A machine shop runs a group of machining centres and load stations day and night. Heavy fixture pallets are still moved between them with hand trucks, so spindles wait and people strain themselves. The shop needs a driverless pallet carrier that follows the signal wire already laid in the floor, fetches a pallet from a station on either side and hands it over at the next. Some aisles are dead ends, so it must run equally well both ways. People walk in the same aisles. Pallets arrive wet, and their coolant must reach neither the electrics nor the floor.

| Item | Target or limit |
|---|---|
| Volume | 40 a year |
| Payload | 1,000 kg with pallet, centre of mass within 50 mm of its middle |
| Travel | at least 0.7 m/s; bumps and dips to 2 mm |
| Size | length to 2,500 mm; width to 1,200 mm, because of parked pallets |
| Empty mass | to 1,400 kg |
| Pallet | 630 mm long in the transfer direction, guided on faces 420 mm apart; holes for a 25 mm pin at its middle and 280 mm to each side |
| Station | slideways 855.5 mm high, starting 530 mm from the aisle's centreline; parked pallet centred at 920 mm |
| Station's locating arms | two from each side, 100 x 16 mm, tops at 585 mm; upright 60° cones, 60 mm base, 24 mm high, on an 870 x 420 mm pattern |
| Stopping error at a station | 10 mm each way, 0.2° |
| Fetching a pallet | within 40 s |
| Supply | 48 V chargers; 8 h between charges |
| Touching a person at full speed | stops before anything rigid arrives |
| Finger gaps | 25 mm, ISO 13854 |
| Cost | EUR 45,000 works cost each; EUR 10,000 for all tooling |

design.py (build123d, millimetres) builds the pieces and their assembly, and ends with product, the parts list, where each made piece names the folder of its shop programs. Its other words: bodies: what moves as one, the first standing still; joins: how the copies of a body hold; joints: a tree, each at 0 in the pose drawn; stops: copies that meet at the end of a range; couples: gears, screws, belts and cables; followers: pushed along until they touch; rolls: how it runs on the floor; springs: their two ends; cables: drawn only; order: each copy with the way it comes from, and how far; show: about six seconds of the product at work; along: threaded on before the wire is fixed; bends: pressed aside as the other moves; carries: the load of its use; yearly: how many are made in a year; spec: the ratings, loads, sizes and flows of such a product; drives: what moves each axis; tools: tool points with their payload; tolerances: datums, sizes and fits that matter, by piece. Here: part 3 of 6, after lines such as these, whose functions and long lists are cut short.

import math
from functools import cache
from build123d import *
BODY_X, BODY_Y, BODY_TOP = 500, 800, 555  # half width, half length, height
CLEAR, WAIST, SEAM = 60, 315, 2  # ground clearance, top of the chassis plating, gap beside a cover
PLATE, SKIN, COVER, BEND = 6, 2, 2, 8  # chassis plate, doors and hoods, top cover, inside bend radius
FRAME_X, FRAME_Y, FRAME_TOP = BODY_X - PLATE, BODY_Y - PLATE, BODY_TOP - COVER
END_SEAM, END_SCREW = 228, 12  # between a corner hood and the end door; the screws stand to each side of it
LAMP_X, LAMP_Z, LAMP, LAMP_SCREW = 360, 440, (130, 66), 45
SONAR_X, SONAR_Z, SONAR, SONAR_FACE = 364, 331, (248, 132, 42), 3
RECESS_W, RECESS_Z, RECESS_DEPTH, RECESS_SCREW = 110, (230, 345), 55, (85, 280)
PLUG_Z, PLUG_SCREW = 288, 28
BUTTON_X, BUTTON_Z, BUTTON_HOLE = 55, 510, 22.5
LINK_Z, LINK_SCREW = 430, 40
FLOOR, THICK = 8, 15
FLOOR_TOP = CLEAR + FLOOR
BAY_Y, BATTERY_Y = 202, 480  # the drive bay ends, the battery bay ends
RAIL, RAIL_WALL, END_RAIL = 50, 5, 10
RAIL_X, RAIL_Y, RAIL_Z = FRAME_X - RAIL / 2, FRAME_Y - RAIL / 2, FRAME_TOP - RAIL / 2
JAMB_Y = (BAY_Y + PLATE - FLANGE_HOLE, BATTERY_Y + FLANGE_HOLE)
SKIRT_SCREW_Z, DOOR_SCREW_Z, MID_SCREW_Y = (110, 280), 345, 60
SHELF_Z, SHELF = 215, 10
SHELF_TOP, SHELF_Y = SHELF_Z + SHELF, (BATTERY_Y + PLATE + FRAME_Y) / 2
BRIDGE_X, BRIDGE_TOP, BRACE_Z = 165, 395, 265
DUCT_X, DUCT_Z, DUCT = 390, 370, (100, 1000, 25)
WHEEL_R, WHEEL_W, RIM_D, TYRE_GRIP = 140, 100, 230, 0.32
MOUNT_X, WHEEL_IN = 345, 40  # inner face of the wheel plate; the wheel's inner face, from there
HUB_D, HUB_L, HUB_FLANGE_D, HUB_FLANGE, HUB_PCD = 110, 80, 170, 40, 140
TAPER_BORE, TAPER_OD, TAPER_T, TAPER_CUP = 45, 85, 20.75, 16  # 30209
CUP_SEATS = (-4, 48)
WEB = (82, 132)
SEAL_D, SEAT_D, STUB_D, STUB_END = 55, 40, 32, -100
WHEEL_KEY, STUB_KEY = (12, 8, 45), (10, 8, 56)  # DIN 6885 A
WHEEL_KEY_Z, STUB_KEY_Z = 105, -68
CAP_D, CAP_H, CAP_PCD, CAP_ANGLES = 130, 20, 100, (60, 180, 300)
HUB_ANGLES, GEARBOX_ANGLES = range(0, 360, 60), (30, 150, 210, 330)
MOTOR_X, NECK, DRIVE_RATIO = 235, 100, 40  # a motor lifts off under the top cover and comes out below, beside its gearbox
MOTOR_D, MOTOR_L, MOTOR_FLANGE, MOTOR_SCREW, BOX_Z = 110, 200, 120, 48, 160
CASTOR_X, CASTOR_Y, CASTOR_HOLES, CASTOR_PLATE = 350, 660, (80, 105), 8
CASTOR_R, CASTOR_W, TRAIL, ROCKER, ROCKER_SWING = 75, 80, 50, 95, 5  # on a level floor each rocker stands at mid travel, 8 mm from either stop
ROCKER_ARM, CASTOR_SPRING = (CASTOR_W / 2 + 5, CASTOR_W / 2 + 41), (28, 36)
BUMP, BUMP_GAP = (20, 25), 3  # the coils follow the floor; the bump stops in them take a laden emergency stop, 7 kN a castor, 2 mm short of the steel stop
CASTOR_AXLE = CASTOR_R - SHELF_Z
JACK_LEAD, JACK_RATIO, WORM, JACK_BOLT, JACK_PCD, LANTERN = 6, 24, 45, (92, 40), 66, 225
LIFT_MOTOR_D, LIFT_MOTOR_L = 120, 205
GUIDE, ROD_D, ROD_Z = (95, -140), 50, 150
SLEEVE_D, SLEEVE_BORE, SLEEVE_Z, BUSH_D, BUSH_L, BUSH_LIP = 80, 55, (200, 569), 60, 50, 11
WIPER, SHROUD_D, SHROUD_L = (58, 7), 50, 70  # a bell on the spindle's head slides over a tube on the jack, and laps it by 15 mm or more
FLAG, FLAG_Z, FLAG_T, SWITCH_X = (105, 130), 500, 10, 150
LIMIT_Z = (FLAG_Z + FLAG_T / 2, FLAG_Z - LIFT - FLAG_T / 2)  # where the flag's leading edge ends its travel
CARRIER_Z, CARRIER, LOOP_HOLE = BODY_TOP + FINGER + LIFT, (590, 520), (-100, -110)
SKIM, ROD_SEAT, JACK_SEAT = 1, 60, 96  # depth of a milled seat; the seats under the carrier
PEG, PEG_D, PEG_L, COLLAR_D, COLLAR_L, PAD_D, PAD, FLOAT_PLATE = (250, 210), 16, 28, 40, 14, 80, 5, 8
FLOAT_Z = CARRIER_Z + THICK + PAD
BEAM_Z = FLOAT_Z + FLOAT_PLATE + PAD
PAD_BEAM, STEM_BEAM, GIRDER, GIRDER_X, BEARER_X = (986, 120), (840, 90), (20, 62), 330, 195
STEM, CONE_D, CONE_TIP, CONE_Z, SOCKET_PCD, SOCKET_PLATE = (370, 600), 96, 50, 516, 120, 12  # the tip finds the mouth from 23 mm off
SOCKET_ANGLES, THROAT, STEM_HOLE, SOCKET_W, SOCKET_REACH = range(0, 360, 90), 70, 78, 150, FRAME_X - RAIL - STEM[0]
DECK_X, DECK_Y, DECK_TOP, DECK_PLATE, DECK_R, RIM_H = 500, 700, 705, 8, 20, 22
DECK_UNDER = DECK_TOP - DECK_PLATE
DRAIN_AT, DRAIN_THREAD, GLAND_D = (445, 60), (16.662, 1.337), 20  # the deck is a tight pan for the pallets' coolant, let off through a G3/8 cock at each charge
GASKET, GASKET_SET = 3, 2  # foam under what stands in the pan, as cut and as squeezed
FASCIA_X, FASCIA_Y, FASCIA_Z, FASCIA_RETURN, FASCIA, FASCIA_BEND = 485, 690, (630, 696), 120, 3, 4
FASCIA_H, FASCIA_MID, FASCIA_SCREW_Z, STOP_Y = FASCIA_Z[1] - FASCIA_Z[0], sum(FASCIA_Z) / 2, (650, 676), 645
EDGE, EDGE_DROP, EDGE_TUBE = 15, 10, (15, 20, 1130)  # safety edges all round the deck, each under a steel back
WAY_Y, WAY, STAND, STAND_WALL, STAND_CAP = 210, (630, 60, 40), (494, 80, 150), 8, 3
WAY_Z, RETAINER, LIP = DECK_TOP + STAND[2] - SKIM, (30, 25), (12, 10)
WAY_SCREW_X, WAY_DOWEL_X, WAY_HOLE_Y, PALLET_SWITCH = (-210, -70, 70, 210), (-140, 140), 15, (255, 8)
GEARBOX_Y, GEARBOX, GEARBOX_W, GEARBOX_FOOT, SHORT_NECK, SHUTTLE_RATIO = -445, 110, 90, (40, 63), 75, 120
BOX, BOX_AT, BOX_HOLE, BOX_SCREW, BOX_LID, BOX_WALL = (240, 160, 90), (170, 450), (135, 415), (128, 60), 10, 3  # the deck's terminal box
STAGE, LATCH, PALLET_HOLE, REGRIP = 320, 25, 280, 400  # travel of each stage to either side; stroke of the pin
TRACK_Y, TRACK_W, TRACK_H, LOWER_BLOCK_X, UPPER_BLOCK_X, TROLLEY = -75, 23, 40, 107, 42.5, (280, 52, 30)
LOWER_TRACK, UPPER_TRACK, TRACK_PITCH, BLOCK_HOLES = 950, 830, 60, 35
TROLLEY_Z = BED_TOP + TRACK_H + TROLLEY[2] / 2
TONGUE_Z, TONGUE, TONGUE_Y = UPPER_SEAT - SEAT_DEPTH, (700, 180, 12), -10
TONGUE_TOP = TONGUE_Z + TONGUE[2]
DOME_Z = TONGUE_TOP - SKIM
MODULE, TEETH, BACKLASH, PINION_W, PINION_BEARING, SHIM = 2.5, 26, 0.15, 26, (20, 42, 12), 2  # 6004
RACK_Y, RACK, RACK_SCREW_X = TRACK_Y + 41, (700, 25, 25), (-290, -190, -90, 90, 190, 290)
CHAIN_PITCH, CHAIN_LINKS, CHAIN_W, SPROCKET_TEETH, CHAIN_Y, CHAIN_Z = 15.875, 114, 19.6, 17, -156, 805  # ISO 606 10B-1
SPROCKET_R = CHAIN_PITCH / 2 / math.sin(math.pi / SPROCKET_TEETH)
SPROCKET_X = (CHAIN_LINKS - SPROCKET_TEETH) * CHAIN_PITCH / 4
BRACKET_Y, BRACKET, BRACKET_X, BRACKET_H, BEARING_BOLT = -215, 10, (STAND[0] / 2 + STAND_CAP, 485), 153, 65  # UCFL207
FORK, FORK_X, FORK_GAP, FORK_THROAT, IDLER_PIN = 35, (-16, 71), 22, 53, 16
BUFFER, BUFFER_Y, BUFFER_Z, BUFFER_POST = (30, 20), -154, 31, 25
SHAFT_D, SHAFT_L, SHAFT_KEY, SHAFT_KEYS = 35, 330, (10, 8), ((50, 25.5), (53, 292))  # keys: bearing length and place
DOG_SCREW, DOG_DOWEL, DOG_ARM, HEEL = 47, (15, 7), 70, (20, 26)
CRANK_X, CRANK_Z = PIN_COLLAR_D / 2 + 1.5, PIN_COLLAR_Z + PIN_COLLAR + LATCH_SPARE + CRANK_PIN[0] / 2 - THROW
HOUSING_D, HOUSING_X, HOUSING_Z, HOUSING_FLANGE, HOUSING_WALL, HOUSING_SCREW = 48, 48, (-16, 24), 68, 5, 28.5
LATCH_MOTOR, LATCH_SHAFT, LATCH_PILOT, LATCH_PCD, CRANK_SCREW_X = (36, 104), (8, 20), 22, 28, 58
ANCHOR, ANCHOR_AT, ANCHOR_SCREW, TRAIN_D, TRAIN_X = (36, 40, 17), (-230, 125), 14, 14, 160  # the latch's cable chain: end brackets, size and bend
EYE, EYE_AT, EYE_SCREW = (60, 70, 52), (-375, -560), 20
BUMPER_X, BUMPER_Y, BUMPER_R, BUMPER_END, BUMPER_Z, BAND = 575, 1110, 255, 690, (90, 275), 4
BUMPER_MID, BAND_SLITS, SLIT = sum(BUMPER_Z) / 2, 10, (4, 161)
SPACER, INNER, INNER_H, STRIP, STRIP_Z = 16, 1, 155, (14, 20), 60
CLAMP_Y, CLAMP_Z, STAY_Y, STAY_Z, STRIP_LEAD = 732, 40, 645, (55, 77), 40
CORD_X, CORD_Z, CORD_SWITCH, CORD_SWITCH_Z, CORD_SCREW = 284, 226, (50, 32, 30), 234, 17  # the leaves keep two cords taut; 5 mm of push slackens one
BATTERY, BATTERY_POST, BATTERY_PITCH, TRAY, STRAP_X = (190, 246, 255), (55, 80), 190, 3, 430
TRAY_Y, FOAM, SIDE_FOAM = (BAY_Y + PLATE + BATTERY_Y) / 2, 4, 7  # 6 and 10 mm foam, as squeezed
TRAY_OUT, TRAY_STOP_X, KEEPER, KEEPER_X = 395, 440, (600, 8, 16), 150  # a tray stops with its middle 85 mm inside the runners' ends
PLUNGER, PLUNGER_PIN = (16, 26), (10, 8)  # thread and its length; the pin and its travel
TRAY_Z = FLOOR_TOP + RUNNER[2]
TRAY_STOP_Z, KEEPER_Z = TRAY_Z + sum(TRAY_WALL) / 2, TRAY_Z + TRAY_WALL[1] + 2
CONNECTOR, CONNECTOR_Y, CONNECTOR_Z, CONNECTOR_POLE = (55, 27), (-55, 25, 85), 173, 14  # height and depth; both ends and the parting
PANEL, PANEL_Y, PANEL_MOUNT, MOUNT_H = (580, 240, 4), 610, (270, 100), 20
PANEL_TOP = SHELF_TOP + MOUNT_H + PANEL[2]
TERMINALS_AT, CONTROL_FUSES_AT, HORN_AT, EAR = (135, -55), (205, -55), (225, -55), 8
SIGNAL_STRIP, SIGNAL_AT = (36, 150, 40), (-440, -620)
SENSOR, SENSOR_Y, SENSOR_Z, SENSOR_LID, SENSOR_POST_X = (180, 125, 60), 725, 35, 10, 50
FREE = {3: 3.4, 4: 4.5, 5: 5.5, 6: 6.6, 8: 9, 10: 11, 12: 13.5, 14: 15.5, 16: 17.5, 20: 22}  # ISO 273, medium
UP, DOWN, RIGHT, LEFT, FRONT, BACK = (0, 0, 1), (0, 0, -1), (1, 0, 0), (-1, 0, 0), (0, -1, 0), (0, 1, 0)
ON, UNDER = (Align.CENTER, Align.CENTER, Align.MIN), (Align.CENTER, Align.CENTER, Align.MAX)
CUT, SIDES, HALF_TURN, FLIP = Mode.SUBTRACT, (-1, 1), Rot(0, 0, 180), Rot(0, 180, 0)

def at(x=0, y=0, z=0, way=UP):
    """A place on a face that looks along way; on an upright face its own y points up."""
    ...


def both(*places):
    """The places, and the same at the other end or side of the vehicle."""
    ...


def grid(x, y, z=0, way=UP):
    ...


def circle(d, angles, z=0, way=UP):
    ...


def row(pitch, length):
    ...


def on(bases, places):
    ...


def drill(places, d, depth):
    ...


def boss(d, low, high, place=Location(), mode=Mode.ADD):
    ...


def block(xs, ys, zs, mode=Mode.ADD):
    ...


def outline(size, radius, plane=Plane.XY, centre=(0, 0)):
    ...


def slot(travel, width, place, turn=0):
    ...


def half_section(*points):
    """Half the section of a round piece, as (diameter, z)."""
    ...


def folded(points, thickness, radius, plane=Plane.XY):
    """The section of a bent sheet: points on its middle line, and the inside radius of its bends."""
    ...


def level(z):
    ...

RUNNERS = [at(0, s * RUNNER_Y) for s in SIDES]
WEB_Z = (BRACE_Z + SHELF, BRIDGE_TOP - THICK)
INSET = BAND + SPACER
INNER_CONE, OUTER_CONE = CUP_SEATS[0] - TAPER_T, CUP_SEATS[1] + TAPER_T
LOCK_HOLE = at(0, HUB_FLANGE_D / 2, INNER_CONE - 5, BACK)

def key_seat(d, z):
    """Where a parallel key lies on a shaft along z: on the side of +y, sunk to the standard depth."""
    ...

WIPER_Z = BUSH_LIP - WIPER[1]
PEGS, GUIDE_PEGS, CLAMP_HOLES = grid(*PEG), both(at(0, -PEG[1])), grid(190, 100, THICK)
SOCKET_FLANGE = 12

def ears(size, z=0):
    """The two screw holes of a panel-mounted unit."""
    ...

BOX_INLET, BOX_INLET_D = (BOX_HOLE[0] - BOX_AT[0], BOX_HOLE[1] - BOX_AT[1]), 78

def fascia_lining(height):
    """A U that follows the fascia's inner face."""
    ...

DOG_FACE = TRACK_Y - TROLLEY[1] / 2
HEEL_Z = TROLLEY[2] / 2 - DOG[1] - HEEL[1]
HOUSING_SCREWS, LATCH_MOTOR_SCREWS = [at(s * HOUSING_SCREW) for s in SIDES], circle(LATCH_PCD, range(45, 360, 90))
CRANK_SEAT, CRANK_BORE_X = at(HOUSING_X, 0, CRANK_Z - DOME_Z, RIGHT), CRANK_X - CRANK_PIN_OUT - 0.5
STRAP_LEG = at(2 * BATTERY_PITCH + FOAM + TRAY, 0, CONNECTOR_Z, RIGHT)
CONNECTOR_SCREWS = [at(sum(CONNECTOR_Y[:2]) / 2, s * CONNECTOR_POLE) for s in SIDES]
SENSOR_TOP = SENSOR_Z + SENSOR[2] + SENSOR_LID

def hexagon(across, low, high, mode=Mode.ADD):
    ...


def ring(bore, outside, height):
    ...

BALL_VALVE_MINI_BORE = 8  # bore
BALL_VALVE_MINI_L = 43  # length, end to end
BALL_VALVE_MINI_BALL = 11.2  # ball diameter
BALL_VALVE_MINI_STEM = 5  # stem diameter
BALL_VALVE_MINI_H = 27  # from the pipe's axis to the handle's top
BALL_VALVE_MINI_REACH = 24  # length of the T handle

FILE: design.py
def make_ball_valve_mini_handle():
    low = 0.62 * BALL_VALVE_MINI_H + 0.3
    with BuildPart() as handle:
        Sphere(BALL_VALVE_MINI_BALL / 2)
        Cylinder(BALL_VALVE_MINI_STEM / 2, low + 1, align=(Align.CENTER, Align.CENTER, Align.MIN))
        with Locations(Rotation(0, 90, 0)):
            Cylinder(BALL_VALVE_MINI_BORE / 2, BALL_VALVE_MINI_L, mode=Mode.SUBTRACT)
        with BuildSketch(Plane.XY.offset(low)):
            Circle(BALL_VALVE_MINI_STEM / 2 + 2.5)
            SlotOverall(BALL_VALVE_MINI_REACH, 5.5)
        extrude(amount=BALL_VALVE_MINI_H - low)
        fillet(handle.faces().sort_by(Axis.Z)[-1].edges(), 0.8)
        with Locations((0, 0, BALL_VALVE_MINI_H)):  # the screw that holds it on the stem
            Cylinder(2.2, 2.4, mode=Mode.SUBTRACT)
            with Locations((0, 0, -0.7)):
                Cylinder(2, 1.2)
                Box(2.6, 0.6, 1.4, mode=Mode.SUBTRACT)
    return handle.part


@cache
def make_plunger_body():
    with BuildPart() as body:
        boss(PLUNGER[0], -PLUNGER[1], 0)
        hexagon(19, 0, 8)
        boss(PLUNGER_PIN[0] + 0.06, -PLUNGER[1], 8, mode=CUT)
    return body.part


@cache
def make_plunger_pin():
    d, tip = PLUNGER_PIN[0], -PLUNGER[1] - PLUNGER_PIN[1]
    with BuildPart() as plunger:
        revolve(half_section((0, tip), (d - 1, tip), (d, tip + 0.5), (d, 8), (19, 8), (19, 18), (31, 26), (31, 30), (20, 36), (0, 37)))
    return plunger.part


@cache
def make_rod_wiper():
    d, height = WIPER
    with BuildPart() as wiper:
        revolve(half_section((ROD_D + 2, 0), (d, 0), (d, 5), (ROD_D + 4, 5), (ROD_D + 1, height), (ROD_D, height), (ROD_D, height - 1), (ROD_D + 2, 4)))
    return wiper.part


@cache
def make_station_eye():
    """Looks sideways over the rim, for the reflector of a station."""
    with BuildPart() as eye:
        extrude(outline(EYE, 8), EYE[2])
        fillet(eye.edges().group_by(Axis.Z)[-1], 5)
        lens = at(-EYE[0] / 2, 0, EYE[2] - 18, LEFT)
        boss(24, 0, 14, lens)
        boss(19, 10, 14, lens, CUT)
        drill([at(way=DOWN)], 24, 3)  # the lead leaves here
        drill([at(s * EYE_SCREW, way=DOWN) for s in SIDES], 6, 12)
    return eye.part


@cache
def make_rubber_mount():
    with BuildPart() as mount:
        boss(25, 0, MOUNT_H)
        boss(6, -10, 0)
        drill([at(z=MOUNT_H)], 6, 8)
    return mount.part


@cache
def rubber_stop(size, stud, length):
    with BuildPart() as buffer:
        revolve(half_section((0, -length), (stud, -length), (stud, 0), (size[0], 0), (size[0], size[1] - 2), (size[0] - 4, size[1]), (0, size[1])))
    return buffer.part


@cache
def make_taper_cup():
    with BuildPart() as cup:
        revolve(half_section((69.1, 0), (TAPER_OD - 3, 0), (TAPER_OD, 1.5), (TAPER_OD, TAPER_CUP), (77.6, TAPER_CUP)))
    return cup.part


@cache
def make_taper_cone():
    """The inner ring with its rollers and cage as one outline."""
    with BuildPart() as cone:
        revolve(half_section((TAPER_BORE, 1.75), (66, 1.75), (70.9, 3.5), (77.5, TAPER_CUP), (72, 17.5), (62, 17.5), (62, TAPER_T), (TAPER_BORE + 3, TAPER_T), (TAPER_BORE, TAPER_T - 1.5)))
    return cone.part


@cache
def make_lip_seal():
    with BuildPart() as seal:
        revolve(half_section((TAPER_OD, 0), (TAPER_OD, 8), (60, 8), (SEAL_D, 4), (SEAL_D, 2), (61, 2), (64, 6), (80, 6), (80, 0)))
    return seal.part


@cache
def make_tyre():
    with BuildPart() as tyre:
        add(ring(RIM_D + TYRE_GRIP - 0.08, 2 * WHEEL_R, WHEEL_W))
        fillet(tyre.edges().filter_by(GeomType.CIRCLE).group_by(SortBy.RADIUS)[-1], 8)
    return tyre.part


GEARBOX_FACE = MOUNT_X - HUB_FLANGE - MOTOR_X


def motor_mount(neck):
    """A gearbox's input side, along +y: neck, square flange and the motor's seat."""
    face = at(0, neck, 0, BACK)
    boss(90, -neck, 0, face)
    extrude(outline((MOTOR_FLANGE, MOTOR_FLANGE), 8, Plane(face)), -10)
    drill([face], 80.05, 4)
    drill([face], 34.1, neck - 20)
    boss(55.1, -21.05, -7.95, face, CUT)
    drill(on([face], grid(MOTOR_SCREW, MOTOR_SCREW)), 8, 10)


def keyed_bore(d, key, low, high):
    boss(d, low, high, mode=CUT)
    block((-key / 2, key / 2), (0, d / 2 + (2.8 if key == 6 else 3.3)), (low, high), CUT)


@cache
def make_drive_gearbox():
    with BuildPart() as case:
        boss(GEARBOX, -55, GEARBOX_FACE)
        boss(HUB_FLANGE_D, GEARBOX_FACE - 10, GEARBOX_FACE)
        boss(TAPER_OD - 0.1, GEARBOX_FACE, GEARBOX_FACE + 3)
        motor_mount(NECK)
        boss(50.1, -30, GEARBOX_FACE + 3, mode=CUT)
        boss(70, -20, 20, mode=CUT)
        drill(circle(HUB_PCD, GEARBOX_ANGLES, GEARBOX_FACE), FREE[10], 10)
    return case.part


@cache
def make_drive_output():
    with BuildPart() as shaft:
        boss(50, -29.9, GEARBOX_FACE + 3)
        boss(60, -19.9, 19.9)
        keyed_bore(STUB_D, STUB_KEY[0], 5, GEARBOX_FACE + 3)
    return shaft.part


@cache
def make_shuttle_gearbox():
    half = GEARBOX / 2
    with BuildPart() as case:
        extrude(outline((GEARBOX, GEARBOX), 10), GEARBOX_W / 2, both=True)
        block((-half, 10 - half), (-half, half), (-75, 75))
        motor_mount(SHORT_NECK)
        boss(50.1, -40, GEARBOX_W / 2, mode=CUT)
        boss(62, -20, 20, mode=CUT)
        drill([at(10 - half, i * GEARBOX_FOOT[0], j * GEARBOX_FOOT[1], RIGHT) for i in SIDES for j in SIDES], FREE[8], 10)
    return case.part


@cache
def make_gearbox_cap():
    """Covers the slip clutch's setting nut."""
    with BuildPart() as cap:
        revolve(half_section((0, 0), (80, 0), (80, 6), (56, 6), (52, 14), (0, 14)))
        for screw in circle(68, range(45, 360, 90), 6):
            boss(8.5, 0, 5, screw)
    return cap.part


@cache
def make_shuttle_output():
    with BuildPart() as shaft:
        boss(50, -39.9, GEARBOX_W / 2)
        boss(60, -19.9, 19.9)
        keyed_bore(SHAFT_D, SHAFT_KEY[0], -39.9, GEARBOX_W / 2)
    return shaft.part


@cache
def gearbox_input(neck):
    """The hollow input pinion, from the motor's face down."""
    with BuildPart() as shaft:
        boss(34, 30.2 - neck, -4)
        boss(55, -21, -8)  # its bearing
        keyed_bore(19, 6, -36, -4)
    return shaft.part


@cache
def motor_stator(d, length):
    with BuildPart() as stator:
        extrude(outline((MOTOR_FLANGE, MOTOR_FLANGE), 8), 10)
        boss(80, -3, 0)
        boss(d, 10, length)
        block((50, 75), (-25, 25), (BOX_Z - 25, BOX_Z + 25))  # terminal box
        boss(72, 25, length - 20, mode=CUT)
        boss(20.05, -3, length, mode=CUT)
        drill(grid(MOTOR_SCREW, MOTOR_SCREW, 10), FREE[8], 10)
    return stator.part


@cache
def motor_rotor(length):
    with BuildPart() as rotor:
        boss(19, -35, -3)
        block((-3, 3), (0, 12), (-33, -6))  # key
        boss(20, -3, length - 6)
        boss(30, 25.05, length - 20.05)
        boss(70, 35, length - 65)  # armature
        boss(44, length - 55, length - 28)  # commutator
        boss(14, length - 6, length + 68)  # carries the brake disc and the code disc
    return rotor.part


@cache
def make_brake_body():
    with BuildPart() as body:
        boss(103, 0, 43)
        boss(8, 45, 72, at(0, 0, 30, FRONT))  # hand release
        boss(16, 68, 84, at(0, 0, 30, FRONT))
        boss(82, 0, 7.1, mode=CUT)
        boss(31, 0, 43, mode=CUT)
    return body.part


@cache
def make_brake_disc():
    with BuildPart() as disc:
        boss(79, 0.05, 7.05)
        boss(30, 0.05, 20)
        boss(14, 0, 20, mode=CUT)
    return disc.part


@cache
def make_encoder_body():
    with BuildPart() as body:
        boss(58, 0, 30)
        boss(46, 0, 27, mode=CUT)
    return body.part


JACK_TOP, JACK_H, JACK_HEAD = 95, CARRIER_Z + SKIM - BRIDGE_TOP, 16


@cache
def make_jack_case():
    worm = at(WORM, 0, WORM, BACK)
    with BuildPart() as case:
        extrude(outline((215, 114), 12), 14)
        boss(100, 14, JACK_TOP)
        boss(SHROUD_D, JACK_TOP, JACK_TOP + SHROUD_L)
        boss(SHROUD_D - 4, JACK_TOP, JACK_TOP + SHROUD_L, mode=CUT)
        boss(48, -70, 0)
        boss(56, -57, 57, worm)
        boss(80, 57, LANTERN - 10, worm)
        extrude(outline((MOTOR_FLANGE, MOTOR_FLANGE), 8, Plane(worm).offset(LANTERN)), -10)
        boss(74, 29.9, 60.1, mode=CUT)
        boss(45.1, 13.9, 85.1, mode=CUT)
        boss(30.2, -62, JACK_TOP, mode=CUT)
        boss(16.1, -57, 70, worm, CUT)
        boss(26.1, 44.95, 57.05, worm, CUT)
        boss(66, 65, LANTERN, worm, CUT)
        boss(80.05, LANTERN - 4, LANTERN, worm, CUT)
        drill(on([worm * Pos(0, 0, LANTERN)], grid(MOTOR_SCREW, MOTOR_SCREW)), 8, 10)
        drill(grid(*JACK_BOLT, 14), FREE[12], 14)
    return case.part


@cache
def make_jack_wheel():
    with BuildPart() as wheel:
        boss(45, 14, 85)
        boss(72, 30, 60)
        boss(30.1, 14, 85, mode=CUT)
    return wheel.part


@cache
def make_jack_screw():
    neck = JACK_H - JACK_HEAD
    with BuildPart() as screw:
        boss(SHROUD_D + 5, neck - SHROUD_L, neck)
        boss(SHROUD_D + 1, neck - SHROUD_L, neck, mode=CUT)
        boss(30, -5, neck)
        boss(90, neck, JACK_H)
        drill(circle(JACK_PCD, range(45, 360, 90), JACK_H), 10, JACK_HEAD)
    return screw.part


@cache
def make_jack_worm():
    """Worm shaft and coupling, from the motor's face down."""
    with BuildPart() as worm:
        boss(16, -LANTERN - 58, -80)
        hexagon(13, -LANTERN - 72, -LANTERN - 58)  # a ratchet winds the deck up here
        boss(26, 45 - LANTERN, 57 - LANTERN)  # its bearing
        boss(45, -80, -5)
        keyed_bore(19, 6, -36, -5)
    return worm.part


PIVOT = (TRAIL - ROCKER, CASTOR_AXLE)
SPRING_SEATS = (CASTOR_AXLE + 14, -42)
CASTOR_SPRINGS = [at(s * sum(ROCKER_ARM) / 2, TRAIL, SPRING_SEATS[0]) for s in SIDES]


@cache
def make_castor_plate():
    with BuildPart() as plate:
        extrude(outline((110, 135), 12), -CASTOR_PLATE)
        boss(100, -20, -CASTOR_PLATE)
        boss(60, -36, -20)  # king pin and races
        boss(70, -39, -36)
        drill(grid(CASTOR_HOLES[0] / 2, CASTOR_HOLES[1] / 2), FREE[10], CASTOR_PLATE)
    return plate.part


@cache
def make_castor_fork():
    swing, half = math.radians(ROCKER_SWING), ROCKER_ARM[1] + 8
    with BuildPart() as fork:
        boss(100, -30, -20.05)
        block((-half, half), (-64, 70), (SPRING_SEATS[1], -30))
        with BuildSketch(Plane.YZ.offset(-half)):
            Polygon((-64, -30), (70, -30), (70, -50), (16, CASTOR_AXLE - 18), (-64, CASTOR_AXLE - 18), align=None)
            with Locations((PIVOT[0] + 45, CASTOR_AXLE)):
                SlotCenterToCenter(2 * 45 * math.sin(swing), 11.2, rotation=90, mode=CUT)  # ends the rocker's travel
        extrude(amount=2 * half)
        block((-ROCKER_ARM[1] - 0.2, ROCKER_ARM[1] + 0.2), (-70, 80), (-200, SPRING_SEATS[1]), CUT)
        for seat in CASTOR_SPRINGS:
            boss(BUMP[0] + 2, BUMP_GAP + BUMP[1], SPRING_SEATS[1] - SPRING_SEATS[0], seat)  # carries a bump stop
        boss(16, -half + 4, half - 4, at(0, *PIVOT, RIGHT))
        boss(60.1, -40, -20, mode=CUT)
        boss(71, -42, -35.95, mode=CUT)
    return fork.part


@cache
def make_castor_rocker():
    inner, outer = ROCKER_ARM
    with BuildPart() as rocker:
        for s in SIDES:
            block((s * inner, s * outer), (PIVOT[0], TRAIL + 18), (CASTOR_AXLE - 14, SPRING_SEATS[0]))
            boss(11, inner, outer + 8, at(0, PIVOT[0] + 45, CASTOR_AXLE, (s, 0, 0)))
        boss(28.4, -outer, outer, at(0, *PIVOT, RIGHT))
        boss(20, -inner, inner, at(0, TRAIL, CASTOR_AXLE, RIGHT))
        boss(16.1, -outer, outer, at(0, *PIVOT, RIGHT), CUT)
    return rocker.part


@cache
def make_castor_wheel():
    with BuildPart() as wheel:
        boss(2 * CASTOR_R, -CASTOR_W / 2, CASTOR_W / 2)
        fillet(wheel.edges().filter_by(GeomType.CIRCLE), 6)
        boss(56, 0.1 - ROCKER_ARM[0], ROCKER_ARM[0] - 0.1)
        boss(20.05, -ROCKER_ARM[0], ROCKER_ARM[0], mode=CUT)
    return wheel.part


def track_section(play):
    with BuildSketch(Plane.YZ) as sketch:  # size 25 profile rail: 23 wide, 22 high
        Rectangle(TRACK_W + 2 * play, 22 + play, align=(Align.CENTER, Align.MIN))
        with Locations((-12.5, 11), (12.5, 11)):
            Rectangle(8.4 - 2 * play, 6 - 2 * play, mode=CUT)
    return sketch.sketch


@cache
def track(length):
    with BuildPart() as rail:
        extrude(track_section(0), length / 2, both=True)
        drill([at(x, way=DOWN) for x in row(TRACK_PITCH, length)], 6, 12)
    return rail.part


@cache
def make_carriage():
    with BuildPart() as carriage:
        block((-42, 42), (-24, 24), (5.5, TRACK_H))
        extrude(track_section(0.03), 42, both=True, mode=CUT)
        drill(grid(BLOCK_HOLES / 2, BLOCK_HOLES / 2, TRACK_H), 6, 8)
    return carriage.part


def chain_pins():
    """Pin centres, with a link in the middle of the lower run."""
    run, wrap, pins = 2 * SPROCKET_X / CHAIN_PITCH, SPROCKET_TEETH / 2, []
    for k in range(CHAIN_LINKS // 2):
        s = k + 0.5
        if s < run / 2:
            pins.append((s * CHAIN_PITCH, -SPROCKET_R))
        elif s < run / 2 + wrap:
            turn = (s - run / 2) * 2 * math.pi / SPROCKET_TEETH
            pins.append((SPROCKET_X + SPROCKET_R * math.sin(turn), -SPROCKET_R * math.cos(turn)))
        else:
            pins.append(((run + wrap - s) * CHAIN_PITCH, SPROCKET_R))
    return pins + [(-x, y) for x, y in reversed(pins)]

@cache
def make_chain():
    """Two runs of side plates on the rollers."""
    pins = chain_pins()
    with BuildPart() as chain:
        with BuildSketch(level(4.85)) as plates:
            SlotCenterToCenter(2 * SPROCKET_X, 2 * SPROCKET_R + 11)
            SlotCenterToCenter(2 * SPROCKET_X, 2 * SPROCKET_R - 11, mode=CUT)
            with Locations(*pins):
                Circle(7.35)
        extrude(amount=CHAIN_W / 2 - 4.85)
        mirror(about=Plane.XY)
        with Locations(*pins):
            Cylinder(5.08, 9.7)
    return chain.part


SPROCKET_PHASE = -90 + (0.5 - SPROCKET_X / CHAIN_PITCH % 1) * 360 / SPROCKET_TEETH  # a roller's seat on the sprocket at +x


def sprocket_teeth(phase):
    with BuildSketch() as teeth:
        Circle(SPROCKET_R + 3.4)
        with PolarLocations(SPROCKET_R, SPROCKET_TEETH, phase):
            Circle(5.2, mode=CUT)
            Polygon((-2, -4.7), (5, -7.6), (5, 7.6), (-2, 4.7), align=None, mode=CUT)
    return teeth.sketch


SPROCKET_SCREW, INSERT_SCREW = at(0, 30, 25, BACK), at(0, 23, 38.5, BACK)


@cache
def make_sprocket():
    with BuildPart() as sprocket:
        extrude(sprocket_teeth(180 - SPROCKET_PHASE), 4.55, both=True)
        boss(60, 4.55, SHAFT_KEYS[0][0] - 4.55)
        keyed_bore(SHAFT_D, SHAFT_KEY[0], -5, SHAFT_KEYS[0][0])
        drill([SPROCKET_SCREW], 8, 20)
    return sprocket.part


@cache
def make_idler():
    with BuildPart() as idler:
        extrude(sprocket_teeth(SPROCKET_PHASE), 4.55, both=True)
        boss(46, -6, 6)
        boss(24.05, -6, 6, mode=CUT)
    return idler.part


@cache
def make_idler_race():
    with BuildPart() as race:
        boss(24, 0.1 - FORK_GAP / 2, FORK_GAP / 2 - 0.1)
        boss(30, -7.5, -6.03)
        boss(30, 6.03, 7.5)
        boss(IDLER_PIN + 0.05, -FORK_GAP, FORK_GAP, mode=CUT)
    return race.part


@cache
def make_bearing_housing():
    with BuildPart() as housing:
        with BuildSketch():
            with BuildLine():
                for s in SIDES:
                    CenterArc((s * BEARING_BOLT, 0), 15.5, 0, 360)
                CenterArc((0, 0), 45, 0, 360)
            make_hull()
        extrude(amount=THICK)
        boss(88, THICK, 34)
        boss(46.15, 0, 34, mode=CUT)
        boss(62, 10.5, 27.5, mode=CUT)
        drill([at(s * BEARING_BOLT, 0, THICK) for s in SIDES], 16, THICK)
    return housing.part


@cache
def make_bearing_insert():
    with BuildPart() as insert:
        boss(46.1, 1.5, 44.4)
        boss(61.9, 10.53, 27.47)
        boss(SHAFT_D, 0, 45, mode=CUT)
        drill([INSERT_SCREW * Pos(0, 0, 1)], 8, 10)
    return insert.part


@cache
def make_latch_motor():
    with BuildPart() as case:
        boss(LATCH_MOTOR[0], -LATCH_MOTOR[1], 0)
        fillet(case.edges().group_by(Axis.Z)[0], 3)
        boss(LATCH_PILOT, 0, 2.5)
        boss(LATCH_SHAFT[0] + 0.1, -7, 2.5, mode=CUT)
        drill(LATCH_MOTOR_SCREWS, 3, 7)
    return case.part


@cache
def make_latch_shaft():
    d, length = LATCH_SHAFT
    with BuildPart() as shaft:
        boss(d, -7, length)
        block((-d, d), (-d, 1 - d / 2), (length - 15, length), CUT)  # the flat
    return shaft.part


@cache
def proximity_switch(d, length):
    with BuildPart() as switch:
        boss(d, 0, length)
        boss(0.6 * d, length, length + 6)
    return switch.part


@cache
def make_battery():
    with BuildPart() as battery:
        Box(*BATTERY, align=ON)
        chamfer(battery.edges(), 4)
        for s in SIDES:
            boss(20, BATTERY[2], BATTERY[2] + 20, Pos(s * BATTERY_POST[0], s * BATTERY_POST[1]))  # plus at -x
            for x in (0, -s * 55):
                boss(26, BATTERY[2], BATTERY[2] + 5, Pos(x, s * 92))  # vent plugs
    return battery.part


POLE_LEAD = 16


@cache
def make_pole_cover():
    with BuildPart() as cover:
        revolve(half_section((19.4, 0), (32, 0), (32, 22), (28, 24), (0, 24), (0, 20), (19.4, 20)))
        boss(16, 11, 28, at(0, 0, POLE_LEAD, RIGHT))
        boss(10, 0, 28, at(0, 0, POLE_LEAD, RIGHT), CUT)
    return cover.part


@cache
def make_cord_sleeve():
    with BuildPart() as sleeve:
        revolve(half_section((2.5, -3), (5, -3), (5, 0), (8, 0), (8, 6), (2.5, 6)))
    return sleeve.part


POLE_FUSE_LEAD = (35, -30, 15)


@cache
def make_pole_fuse():
    with BuildPart() as clamp:
        extrude(outline((55, 60), 8, centre=(7.5, -10)), 26)
        boss(20, 0, 20, mode=CUT)
    return clamp.part


@cache
def connector_half(start, end, screws=False):
    height, depth = CONNECTOR
    with BuildPart() as half:
        block((start, end), (-height / 2, height / 2), (0, depth))
        fillet(half.edges().filter_by(Axis.X), 4)
        if screws:
            drill(on([at(z=depth)], CONNECTOR_SCREWS), FREE[4], depth)
    return half.part


BOX_ROW, BOX_SOCKET = (45, 50), (60, -15, 40)  # the terminals' line and height; where the chassis loom plugs in


@cache
def make_terminal_box():
    with BuildPart() as box:
        extrude(outline(BOX, 8), BOX[2] - BOX_LID)
        extrude(outline((BOX[0] - 2 * BOX_WALL, BOX[1] - 2 * BOX_WALL), 5, level(BOX_WALL)), BOX[2], mode=CUT)
        with Locations(*grid(BOX[0] / 2, BOX_SCREW[1])):
            Box(32, 20, BOX_WALL, align=ON)
        block((-100, 100), (BOX_ROW[0] - 20, BOX_ROW[0] + 20), (0, BOX_ROW[1]))
        block((BOX_SOCKET[0], 105), (BOX_SOCKET[1] - 25, BOX_SOCKET[1] + 25), (0, BOX_SOCKET[2] + 15))
        drill([at(*BOX_INLET, BOX_WALL)], BOX_INLET_D, BOX_WALL)
        drill(grid(*BOX_SCREW, BOX_WALL), FREE[4], BOX_WALL)
    return box.part


@cache
def make_terminal_lid():
    with BuildPart() as lid:
        extrude(outline(BOX, 8), BOX_LID)
        extrude(outline((BOX[0] - 2 * BOX_WALL, BOX[1] - 2 * BOX_WALL), 5), BOX_LID - BOX_WALL, mode=CUT)
        for screw in grid(BOX[0] / 2 - 9, BOX[1] / 2 - 9, BOX_LID):  # captive
            boss(8, 0, 2, screw)
    return lid.part


@cache
def make_cord_switch():
    depth = CORD_SWITCH[2]
    with BuildPart() as switch:
        extrude(outline(CORD_SWITCH, 4), depth)
        boss(8, depth, depth + 6, at(0, CORD_Z - CORD_SWITCH_Z))
        drill([at(s * CORD_SCREW, 0, depth) for s in SIDES], FREE[4], depth)
    return switch.part


@cache
def foam_strip(length, thickness):
    with BuildPart() as pad:
        Box(length, 60, thickness, align=ON)
    return pad.part


TERMINAL_H = 12


@cache
def panel_unit(size, fins=0):
    """A case on two ears, with its row of terminals on top."""
    width, length, height = size
    with BuildPart() as unit:
        Box(*size, align=ON)
        Box(min(width, 30), length + 4 * EAR, 4, align=ON)
        block((-18, 18), (4 - length / 2, length / 2 - 4), (height, height + TERMINAL_H))
        for k in range(fins):
            block((width / 2 - 8, width / 2), (-length, length), (10 + 12 * k, 17 + 12 * k), CUT)
        drill(ears(size, 4), FREE[4], 4)
    return unit.part


@cache
def make_lamp_base():
    with BuildPart() as base:
        extrude(slot(LAMP[0] - LAMP[1], LAMP[1], at()), 10)
        drill([at(s * LAMP_SCREW, way=DOWN) for s in SIDES], 5, 8)
    return base.part


@cache
def make_lamp_lens():
    with BuildPart() as lens:
        extrude(slot(LAMP[0] - LAMP[1], LAMP[1] - 6, at(z=10)), 26)
        fillet(lens.edges().group_by(Axis.Z)[-1], 22)
    return lens.part


@cache
def make_sonar_head():
    with BuildPart() as head:
        revolve(half_section((0, -17), (60, -17), (60, 0), (84, 0), (82, 2), (72, 2), (70, 0.5), (0, 0.5)))
    return head.part


BUTTON_L, LINK_L = 45, 22


@cache
def panel_button(collar, height, knob=0, length=BUTTON_L):
    with BuildPart() as button:
        boss(22, -length, 0)
        boss(collar, 0, height)
        chamfer(button.edges().group_by(Axis.Z)[-1], 2)
        boss(collar - 9, height, height + 2)
        if knob:
            block((-1.2, 1.2), (-11, 11), (height + 2, height + knob))  # the key
    return button.part


EMERGENCY_STOP_D = 22  # threaded body in the hole
EMERGENCY_STOP_COLLAR = 29.5  # collar diameter
EMERGENCY_STOP_COLLAR_H = 11  # collar height
EMERGENCY_STOP_HEAD = 40  # mushroom head diameter
EMERGENCY_STOP_HEAD_H = 19  # head height
EMERGENCY_STOP_RISE = 39  # head's top above the panel, without a key
EMERGENCY_STOP_TRAVEL = 5  # travel to the latch
EMERGENCY_STOP_KEY_D = 0  # lock barrel in the head, 0 for twist release
EMERGENCY_STOP_PANEL = 2  # panel thickness that it is drawn for
EMERGENCY_STOP_MAX_PANEL = 5  # thickest panel
EMERGENCY_STOP_NUT = 29  # fixing ring diameter
EMERGENCY_STOP_NUT_H = 6  # fixing ring height
EMERGENCY_STOP_DEEP = 47  # depth behind the panel's front, without solder tabs
EMERGENCY_STOP_BLOCK_W = 10  # width of one contact block
EMERGENCY_STOP_BLOCK_L = 38  # length of the contact blocks
EMERGENCY_STOP_BLOCKS = 2  # contact blocks side by side
EMERGENCY_STOP_SCREW = 5.5  # head of a terminal screw, turned from behind (0: solder tabs)
EMERGENCY_STOP_TERM_W = 0  # solder tab's width (0: screw terminals)
EMERGENCY_STOP_TERM_T = 0  # solder tab's thickness
EMERGENCY_STOP_TERM_L = 0  # solder tab's length


def make_emergency_stop_body():
    with BuildPart() as body:
        Cylinder(EMERGENCY_STOP_COLLAR / 2, EMERGENCY_STOP_COLLAR_H, align=(Align.CENTER, Align.CENTER, Align.MIN))
        fillet(body.edges().group_by(Axis.Z)[-1], 1.2)
        Cylinder(EMERGENCY_STOP_D / 2, EMERGENCY_STOP_MAX_PANEL + EMERGENCY_STOP_NUT_H + 2, rotation=(180, 0, 0), align=(Align.CENTER, Align.CENTER, Align.MIN))
        with Locations((0, 0, EMERGENCY_STOP_COLLAR_H)):
            Cylinder(0.41 * EMERGENCY_STOP_D + 0.15, 2 * EMERGENCY_STOP_TRAVEL + 2, mode=Mode.SUBTRACT)  # the head's stem slides here
    return body.part


def make_emergency_stop_head():
    with BuildPart() as head:
        with Locations((0, 0, EMERGENCY_STOP_RISE - EMERGENCY_STOP_HEAD_H / 2)):
            Cylinder(EMERGENCY_STOP_HEAD / 2, EMERGENCY_STOP_HEAD_H)
        fillet(head.edges().group_by(Axis.Z)[-1], 0.5 * EMERGENCY_STOP_HEAD_H)
        fillet(head.edges().group_by(Axis.Z)[0], 1.5)
        with Locations((0, 0, EMERGENCY_STOP_COLLAR_H - 0.8)):
            Cylinder(0.41 * EMERGENCY_STOP_D, EMERGENCY_STOP_RISE - EMERGENCY_STOP_COLLAR_H - 2, align=(Align.CENTER, Align.CENTER, Align.MIN))
        if EMERGENCY_STOP_KEY_D:
            with Locations((0, 0, EMERGENCY_STOP_RISE - 1)):
                Cylinder(EMERGENCY_STOP_KEY_D / 2, 5, align=(Align.CENTER, Align.CENTER, Align.MIN))
            with Locations((0, 0, EMERGENCY_STOP_RISE + 4)):
                Box(2, 0.55 * EMERGENCY_STOP_KEY_D, 6, mode=Mode.SUBTRACT)  # keyway
        else:
            with BuildSketch(Plane.XY.offset(EMERGENCY_STOP_RISE)):  # arrows that show the way to turn
                for a in (0, 120, 240):
                    SlotArc(CenterArc((0, 0), 0.19 * EMERGENCY_STOP_HEAD, a, 60), 0.035 * EMERGENCY_STOP_HEAD)
                    with Locations(Location((0.19 * EMERGENCY_STOP_HEAD * math.cos(math.radians(a)), 0.19 * EMERGENCY_STOP_HEAD * math.sin(math.radians(a)), 0), (0, 0, a + 30))):
                        RegularPolygon(0.07 * EMERGENCY_STOP_HEAD, 3)
            extrude(amount=-0.7, mode=Mode.SUBTRACT)
    return head.part


def make_emergency_stop_nut():
    with BuildPart() as nut:
        with Locations((0, 0, -EMERGENCY_STOP_PANEL - EMERGENCY_STOP_NUT_H / 2)):
            Cylinder(EMERGENCY_STOP_NUT / 2, EMERGENCY_STOP_NUT_H)
            with PolarLocations(EMERGENCY_STOP_NUT / 2, 12):
                Cylinder(0.05 * EMERGENCY_STOP_NUT, EMERGENCY_STOP_NUT_H, mode=Mode.SUBTRACT)
            Cylinder(EMERGENCY_STOP_D / 2, EMERGENCY_STOP_NUT_H, mode=Mode.SUBTRACT)
    return nut.part


def make_emergency_stop_contacts():
    top = -EMERGENCY_STOP_MAX_PANEL - EMERGENCY_STOP_NUT_H - 2
    with BuildPart() as contacts:
        with Locations((0, 0, top - 3)):
            Box(EMERGENCY_STOP_COLLAR, EMERGENCY_STOP_COLLAR, 6)  # coupling on the body's end
        fillet(contacts.edges().filter_by(Axis.Z), 2)
        with Locations((0, 0, (top - 6 - EMERGENCY_STOP_DEEP) / 2)):
            with GridLocations(EMERGENCY_STOP_BLOCK_W, 0, EMERGENCY_STOP_BLOCKS, 1):
                Box(EMERGENCY_STOP_BLOCK_W - 0.3, EMERGENCY_STOP_BLOCK_L, EMERGENCY_STOP_DEEP + top - 6)
        if EMERGENCY_STOP_SCREW:
            with GridLocations(EMERGENCY_STOP_BLOCK_W, EMERGENCY_STOP_BLOCK_L, EMERGENCY_STOP_BLOCKS, 2):
                with Locations((0, 0, 8 - EMERGENCY_STOP_DEEP)):
                    Box(4.5, 12, 4.5, mode=Mode.SUBTRACT)  # the wire goes in at the block's end
            with GridLocations(EMERGENCY_STOP_BLOCK_W, EMERGENCY_STOP_BLOCK_L - 10, EMERGENCY_STOP_BLOCKS, 2):
                with Locations((0, 0, -EMERGENCY_STOP_DEEP)):
                    Cylinder(EMERGENCY_STOP_SCREW / 2 + 0.5, 6, mode=Mode.SUBTRACT)
                with Locations((0, 0, 2.2 - EMERGENCY_STOP_DEEP)):
                    Cylinder(EMERGENCY_STOP_SCREW / 2, 2.4)  # terminal screw, sunk
                with Locations((0, 0, 1 - EMERGENCY_STOP_DEEP)):
                    Box(EMERGENCY_STOP_SCREW, 1, 1.6, mode=Mode.SUBTRACT)
        else:
            with Locations((0, 0, -EMERGENCY_STOP_DEEP - EMERGENCY_STOP_TERM_L / 2)):
                with GridLocations(EMERGENCY_STOP_BLOCK_W, EMERGENCY_STOP_BLOCK_L - 1.6 * EMERGENCY_STOP_TERM_W, EMERGENCY_STOP_BLOCKS, 2):
                    Box(EMERGENCY_STOP_TERM_W, EMERGENCY_STOP_TERM_T, EMERGENCY_STOP_TERM_L)
    return contacts.part


@cache
def make_charging_plug():
    with BuildPart() as plug:
        extrude(outline((60, 80), 5), 30)
        for s in SIDES:
            extrude(outline((20, 26), 2, level(30), (s * 13, 0)), -18, mode=CUT)
        drill([at(0, s * PLUG_SCREW, way=DOWN) for s in SIDES], 5, 10)
    return plug.part


@cache
def make_pendant_socket():
    with BuildPart() as socket:
        extrude(outline((50, 76), 5), 12)
        boss(40, 12, 32)
        drill([at(z=32)], 32, 14)
        drill([at(0, s * PLUG_SCREW, way=DOWN) for s in SIDES], 5, 10)
    return socket.part


@cache
def make_link_case():
    with BuildPart() as case:
        extrude(outline((130, 70), 10), 14)
        extrude(outline((90, 30), 10, level(14)), -2, mode=CUT)
        drill([at(s * LINK_SCREW, way=DOWN) for s in SIDES], 5, 10)
    return case.part


@cache
def make_link_visor():
    with BuildPart() as visor:
        extrude(outline((120, 14), 6, level(14), (0, 26)), 12)
    return visor.part


@cache
def make_strip_switch():
    out, nose = BUMPER_X - INSET + STRIP[0] / 2, -STRIP[0] / 2
    with BuildPart() as strip:
        extrude(folded([(15, nose), (out, nose), (out, BUMPER_Y - INSET - CLAMP_Y - 40)], STRIP[0], BUMPER_R - INSET), STRIP[1] / 2, both=True)
    return strip.part


@cache
def make_safety_edge():
    """Meets a finger 10 mm before the sinking fascia can; the braked lift then stops within 2 mm."""
    return fascia_lining(EDGE)


@cache
def make_side_edge():
    with BuildPart() as edge:
        Box(EDGE, EDGE_TUBE[2], EDGE, align=UNDER)
    return edge.part


# ---------------------------------------------------------------- where the copies stand

def hands(z):
    """As built for the right side, and turned over for the left."""
    return [at(z=z), at(z=z) * FLIP]


HUBS = both(at(MOUNT_X, 0, WHEEL_R, RIGHT))
WHEEL_PLACES = on(HUBS, [Rot(0, 0, 90)])  # keyway up
TAPERS = on(HUBS, [at(z=CUP_SEATS[0], way=DOWN), at(z=CUP_SEATS[1])])
GEARBOXES, DRIVE_MOTORS = both(at(MOTOR_X, 0, WHEEL_R, RIGHT)), both(at(MOTOR_X, 0, WHEEL_R + NECK))
GEARBOX_AT = Location(Plane((-SPROCKET_X, GEARBOX_Y, CHAIN_Z), UP, BACK))
MOTORS = [*DRIVE_MOTORS, Location(Plane((SHORT_NECK - SPROCKET_X, GEARBOX_Y, CHAIN_Z), DOWN, RIGHT))]
JACK_AT, LIFT_MOTOR = at(z=BRIDGE_TOP), at(WORM, LANTERN, BRIDGE_TOP + WORM, BACK) * HALF_TURN
CASTORS = grid(CASTOR_X, CASTOR_Y, SHELF_Z)
DECK, TONGUE_AT, TROLLEY_AT, DOG_AT = at(z=DECK_TOP), at(z=TONGUE_TOP), at(0, TRACK_Y, TROLLEY_Z), at(0, DOG_FACE, TROLLEY_Z)
YOKE_AT = TROLLEY_AT * Pos(0, TROLLEY[1] / 2)
WAYS = both(at(0, -WAY_Y, WAY_Z))
PINION_AT = at(0, RACK_Y, TROLLEY_Z, BACK)
PINION_BEARINGS = on([PINION_AT], [at(z=-SHIM / 2, way=DOWN), at(z=SHIM / 2)])
SPROCKET_AT, SHAFT_AT = at(-SPROCKET_X, CHAIN_Y, CHAIN_Z, FRONT), at(-SPROCKET_X, CHAIN_Y + 5, CHAIN_Z, FRONT)
BEARING_AT, IDLER_AT = at(-SPROCKET_X, BRACKET_Y, CHAIN_Z, FRONT), at(SPROCKET_X, CHAIN_Y, CHAIN_Z, FRONT)
BUFFERS = [at(s * (STAGE + DOG_ARM / 2 + BUFFER[1]), BUFFER_Y, DECK_TOP, (s, 0, 0)) for s in SIDES]
ANCHORS = [at(*ANCHOR_AT, DECK_TOP), at(*ANCHOR_AT, TONGUE_Z, DOWN)]
HEEL_SWITCH_Z, HEEL_SWITCH_L, PIN_SWITCH_L = TROLLEY_Z + HEEL_Z - 2, 35, 40
CRANK_AT, HOUSING_AT, LATCH_MOTOR_AT = at(CRANK_X, 0, CRANK_Z, RIGHT), at(z=DOME_Z) * CRANK_SEAT, at(HOUSING_X + HOUSING_Z[1], 0, CRANK_Z, LEFT)
SEALED_Z, COCK_AT = DECK_TOP + GASKET_SET, Location(Plane((*DRAIN_AT, DECK_TOP - BALL_VALVE_MINI_L / 2), DOWN, RIGHT))
BUSHES = both(at(*GUIDE, SLEEVE_Z[1]), at(*GUIDE, SLEEVE_Z[0], DOWN))
TRAY_STOPS = [at(TRAY_STOP_X, s * (BATTERY_Y + PLUNGER[1]), TRAY_STOP_Z, (0, s, 0)) for s in SIDES]
PALLET_SWITCHES = on(WAYS[1:], [at(s * PALLET_SWITCH[0], -0.5, WAY[2] + PALLET_SWITCH[1], FRONT) for s in SIDES])
STOPS = both(*[at(s * (FASCIA_X + SKIN), -STOP_Y, FASCIA_MID, (s, 0, 0)) for s in SIDES])
DECK_LINKS = both(at(0, -FASCIA_Y - SKIN, FASCIA_MID, FRONT))
TRAYS, TRAY_RUNNERS = [at(0, s * TRAY_Y, TRAY_Z) for s in SIDES[::-1]], on(both(at(0, -TRAY_Y, FLOOR_TOP)), RUNNERS)
BATTERIES = on(TRAYS, [at((k - 1.5) * BATTERY_PITCH, 0, TRAY) for k in range(4)])
CONNECTORS = on(TRAYS, [at(z=TRAY) * STRAP_LEG])
LINK_TURN = math.degrees(math.atan2(-2 * BATTERY_POST[1], BATTERY_PITCH - 2 * BATTERY_POST[0]))  # from a minus pole to the next plus pole
BARE_POLES = [(k, s) for k in range(8) for s in SIDES if k % 4 or s > 0]


def pole(k, s):
    """The foot of a battery's pole: s is -1 for plus, 1 for minus."""
    return BATTERIES[k] * Pos(s * BATTERY_POST[0], s * BATTERY_POST[1], BATTERY[2])


PANELS = [at(0, s * PANEL_Y, PANEL_TOP) for s in SIDES]
SIGNALS, SENSORS = both(at(*SIGNAL_AT, SHELF_TOP)), both(at(0, -SENSOR_Y, SENSOR_Z))
SENSOR_POSTS = both(*[at(s * SENSOR_POST_X, -SENSOR_Y, SENSOR_TOP) for s in SIDES])
WALLS, HOODS = both(at(FRAME_X, 0, 0, RIGHT)), both(at(0, -FRAME_Y - SKIN))
DOORS = on(WALLS, [at(s * sum(JAMB_Y) / 2) for s in SIDES])
LAMPS = on(HOODS, [at(s * LAMP_X, 0, LAMP_Z, FRONT) for s in SIDES])
END_DOORS = both(at(0, -FRAME_Y, 0, FRONT))
BUTTONS = on(END_DOORS, [at(x, BUTTON_Z, SKIN) for x in (-BUTTON_X, 0, BUTTON_X)])
PLUGS = both(at(0, RECESS_DEPTH - FRAME_Y, PLUG_Z, FRONT))
SONARS = both(*[at(s * SONAR_X, -BODY_Y, SONAR_Z, FRONT) for s in SIDES])
STAYS = both(*[hand * at(BODY_X, -STAY_Y) for hand in hands(BUMPER_MID)])
CLAMPS = both(*[at(s * (BUMPER_X - BAND), -CLAMP_Y, BUMPER_MID, (s, 0, 0)) for s in SIDES])
NOSES = both(at(0, -BUMPER_Y, BUMPER_MID, FRONT))
CORD_SWITCHES = both(*[at(s * CORD_X, -BODY_Y, CORD_SWITCH_Z, FRONT) for s in SIDES])

PLACES = {
    # Chassis
    "Floor plate": both(at(0, -TRAY_Y, CLEAR)),
    "Bulkhead": both(at(0, -BAY_Y - PLATE)),
    "Outer bulkhead": both(at(0, -BATTERY_Y) * HALF_TURN),
    "Tray keeper": [at(KEEPER_X, s * y, KEEPER_Z) for y in (BAY_Y + PLATE + KEEPER[1] / 2, BATTERY_Y - KEEPER[1] / 2) for s in SIDES],
    "Wheel plate": HUBS,
    "Jack bridge": [at(z=BRIDGE_TOP - THICK)],
    "Guide brace": [at(z=BRACE_Z)],
    "Bridge web": both(at(BRIDGE_X, 0, sum(WEB_Z) / 2, RIGHT)),
    "Guide sleeve": both(at(*GUIDE, SLEEVE_Z[0])),
    "Switch bracket": [at(SWITCH_X, FLAG[1], BRIDGE_TOP, RIGHT)],
    "Castor shelf": both(at(0, -SHELF_Y, SHELF_Z)),
    "End plate": both(at(0, -BODY_Y)),
    "Post": both(at(RAIL_X, -RAIL_Y), at(-RAIL_X, -RAIL_Y) * Rot(0, 0, -90)),
    "Side rail": both(at(RAIL_X, 0, RAIL_Z)),
    "End rail": both(at(0, -RAIL_Y, FRAME_TOP)),
    "End jamb": both(*[at(s * END_SEAM, -FRAME_Y) for s in SIDES]),
    "Lintel": both(at(FRAME_X - PLATE, 0, DOOR_SCREW_Z, RIGHT)),
    "Socket plate": grid(*STEM, CONE_Z + SOCKET_FLANGE),
    "Socket rib": both(*[at(FRAME_X - RAIL, j * STEM[1] + s * (SOCKET_W + SHELF) / 2, RAIL_Z) for j in SIDES for s in SIDES]),
    "Cable duct": both(at(DUCT_X, 0, DUCT_Z)),
    # Drives
    "Hub housing": HUBS,
    "Hub screw": on(HUBS, circle(HUB_PCD, HUB_ANGLES, THICK)),
    "Bearing cup": TAPERS,
    "Bearing cone": TAPERS,
    "Lip seal": on(HUBS, [at(z=HUB_L - 9)]),
    "Wheel shaft": HUBS,
    "Bearing nut": on(HUBS, [at(z=INNER_CONE - 10)]),
    "Hub plug": on(HUBS, [LOCK_HOLE]),
    "Stub key": on(HUBS, [key_seat(STUB_D, STUB_KEY_Z)]),
    "Wheel key": on(HUBS, [key_seat(SEAT_D, WHEEL_KEY_Z)]),
    "Wheel centre": WHEEL_PLACES,
    "Tyre": on(HUBS, [at(z=WHEEL_IN)]),
    "Wheel nut": on(HUBS, [at(z=WEB[1])]),
    "Hub cap": on(WHEEL_PLACES, [at(z=WEB[1])]),
    "Cap screw": on(WHEEL_PLACES, circle(CAP_PCD, CAP_ANGLES, WEB[1] + CAP_H - 6)),
    "Drive gearbox": GEARBOXES,
    "Drive output": GEARBOXES,
    "Drive input": DRIVE_MOTORS,
    "Gearbox screw": on(HUBS, circle(HUB_PCD, GEARBOX_ANGLES, -HUB_FLANGE - 10, DOWN)),
    "Motor stator": MOTORS,
    "Motor rotor": MOTORS,
    "Brake body": on(MOTORS, [at(z=MOTOR_L)]),
    "Brake disc": on(MOTORS, [at(z=MOTOR_L)]),
    "Encoder body": on(MOTORS, [at(z=MOTOR_L + 43)]),
    "Encoder disc": on(MOTORS, [at(z=MOTOR_L + 55)]),
    "Motor screw": on(MOTORS + [LIFT_MOTOR], grid(MOTOR_SCREW, MOTOR_SCREW, 10)),
    # Castors
    "Castor plate": CASTORS,
    "Castor fork": CASTORS,
    "Castor rocker": CASTORS,
    "Castor wheel": on(CASTORS, [at(0, TRAIL, CASTOR_AXLE, RIGHT)]),
    "Castor spring": on(CASTORS, CASTOR_SPRINGS),
    "Bump stop": on(CASTORS, on([at(z=BUMP_GAP)], CASTOR_SPRINGS)),
    "Castor screw": on(CASTORS, grid(CASTOR_HOLES[0] / 2, CASTOR_HOLES[1] / 2, SHELF)),
    "Castor nut": on(CASTORS, grid(CASTOR_HOLES[0] / 2, CASTOR_HOLES[1] / 2, -CASTOR_PLATE, DOWN)),
    # Lift
    "Jack case": [JACK_AT],
    "Jack wheel": [JACK_AT],
    "Jack spindle": [JACK_AT],
    "Jack worm": [LIFT_MOTOR],
    "Jack screw": on([JACK_AT], grid(*JACK_BOLT, 14)),
    "Lift stator": [LIFT_MOTOR],
    "Lift rotor": [LIFT_MOTOR],
    "Lift brake": [LIFT_MOTOR * at(z=LIFT_MOTOR_L)],
    "Lift brake disc": [LIFT_MOTOR * at(z=LIFT_MOTOR_L)],
    "Lift encoder": [LIFT_MOTOR * at(z=LIFT_MOTOR_L + 43)],
    "Lift encoder disc": [LIFT_MOTOR * at(z=LIFT_MOTOR_L + 55)],
    "Guide bush": BUSHES,
    "Rod wiper": on(BUSHES, [at(z=WIPER_Z)]),
    "Guide rod": both(at(*GUIDE, ROD_Z)),
    "Carrier": [at(z=CARRIER_Z)],
    "Spindle screw": circle(JACK_PCD, range(45, 360, 90), CARRIER_Z + THICK),
    "Rod screw": both(at(*GUIDE, CARRIER_Z + THICK)),
    "Lift flag": [at(*FLAG, FLAG_Z)],
    "Limit switch": [at(FLAG[0] + 17, FLAG[1], z, RIGHT) for z in LIMIT_Z],
    "Limit nut": [at(x, FLAG[1], z, way) for z in LIMIT_Z for x, way in ((SWITCH_X + PLATE, RIGHT), (SWITCH_X, LEFT))],
    # Float and deck frame
    "Float bushing": on([at(z=FLOAT_Z)], [p * FLIP for p in PEGS]) + on([at(z=FLOAT_Z + FLOAT_PLATE)], GUIDE_PEGS),
    "Float pad": on([at(z=FLOAT_Z + FLOAT_PLATE)], PEGS),
    "Float frame": [at(z=FLOAT_Z)],
    "Float peg": on([at(z=BEAM_Z - 1 - PEG_L)], PEGS) + on([at(z=FLOAT_Z - 1)], GUIDE_PEGS),
    "Girder": both(at(GIRDER_X, 0, DECK_UNDER, RIGHT)),
    "Pad beam": both(at(0, -PEG[1], BEAM_Z)),
    "Bearer": both(*[at(s * BEARER_X, -PEG[1], BEAM_Z + THICK) for s in SIDES]),
    "Stem beam": both(at(0, -STEM[1], BEAM_Z)),
    "Edge tube": both(at((PAD_BEAM[0] - EDGE_TUBE[0]) / 2, 0, BEAM_Z - EDGE_TUBE[1] / 2)),
    "Side edge": both(at((PAD_BEAM[0] - EDGE_TUBE[0]) / 2, 0, BEAM_Z - EDGE_TUBE[1])),
    "Cone stem": grid(*STEM, BEAM_Z),
    "Stem nut": grid(*STEM, BEAM_Z + THICK),
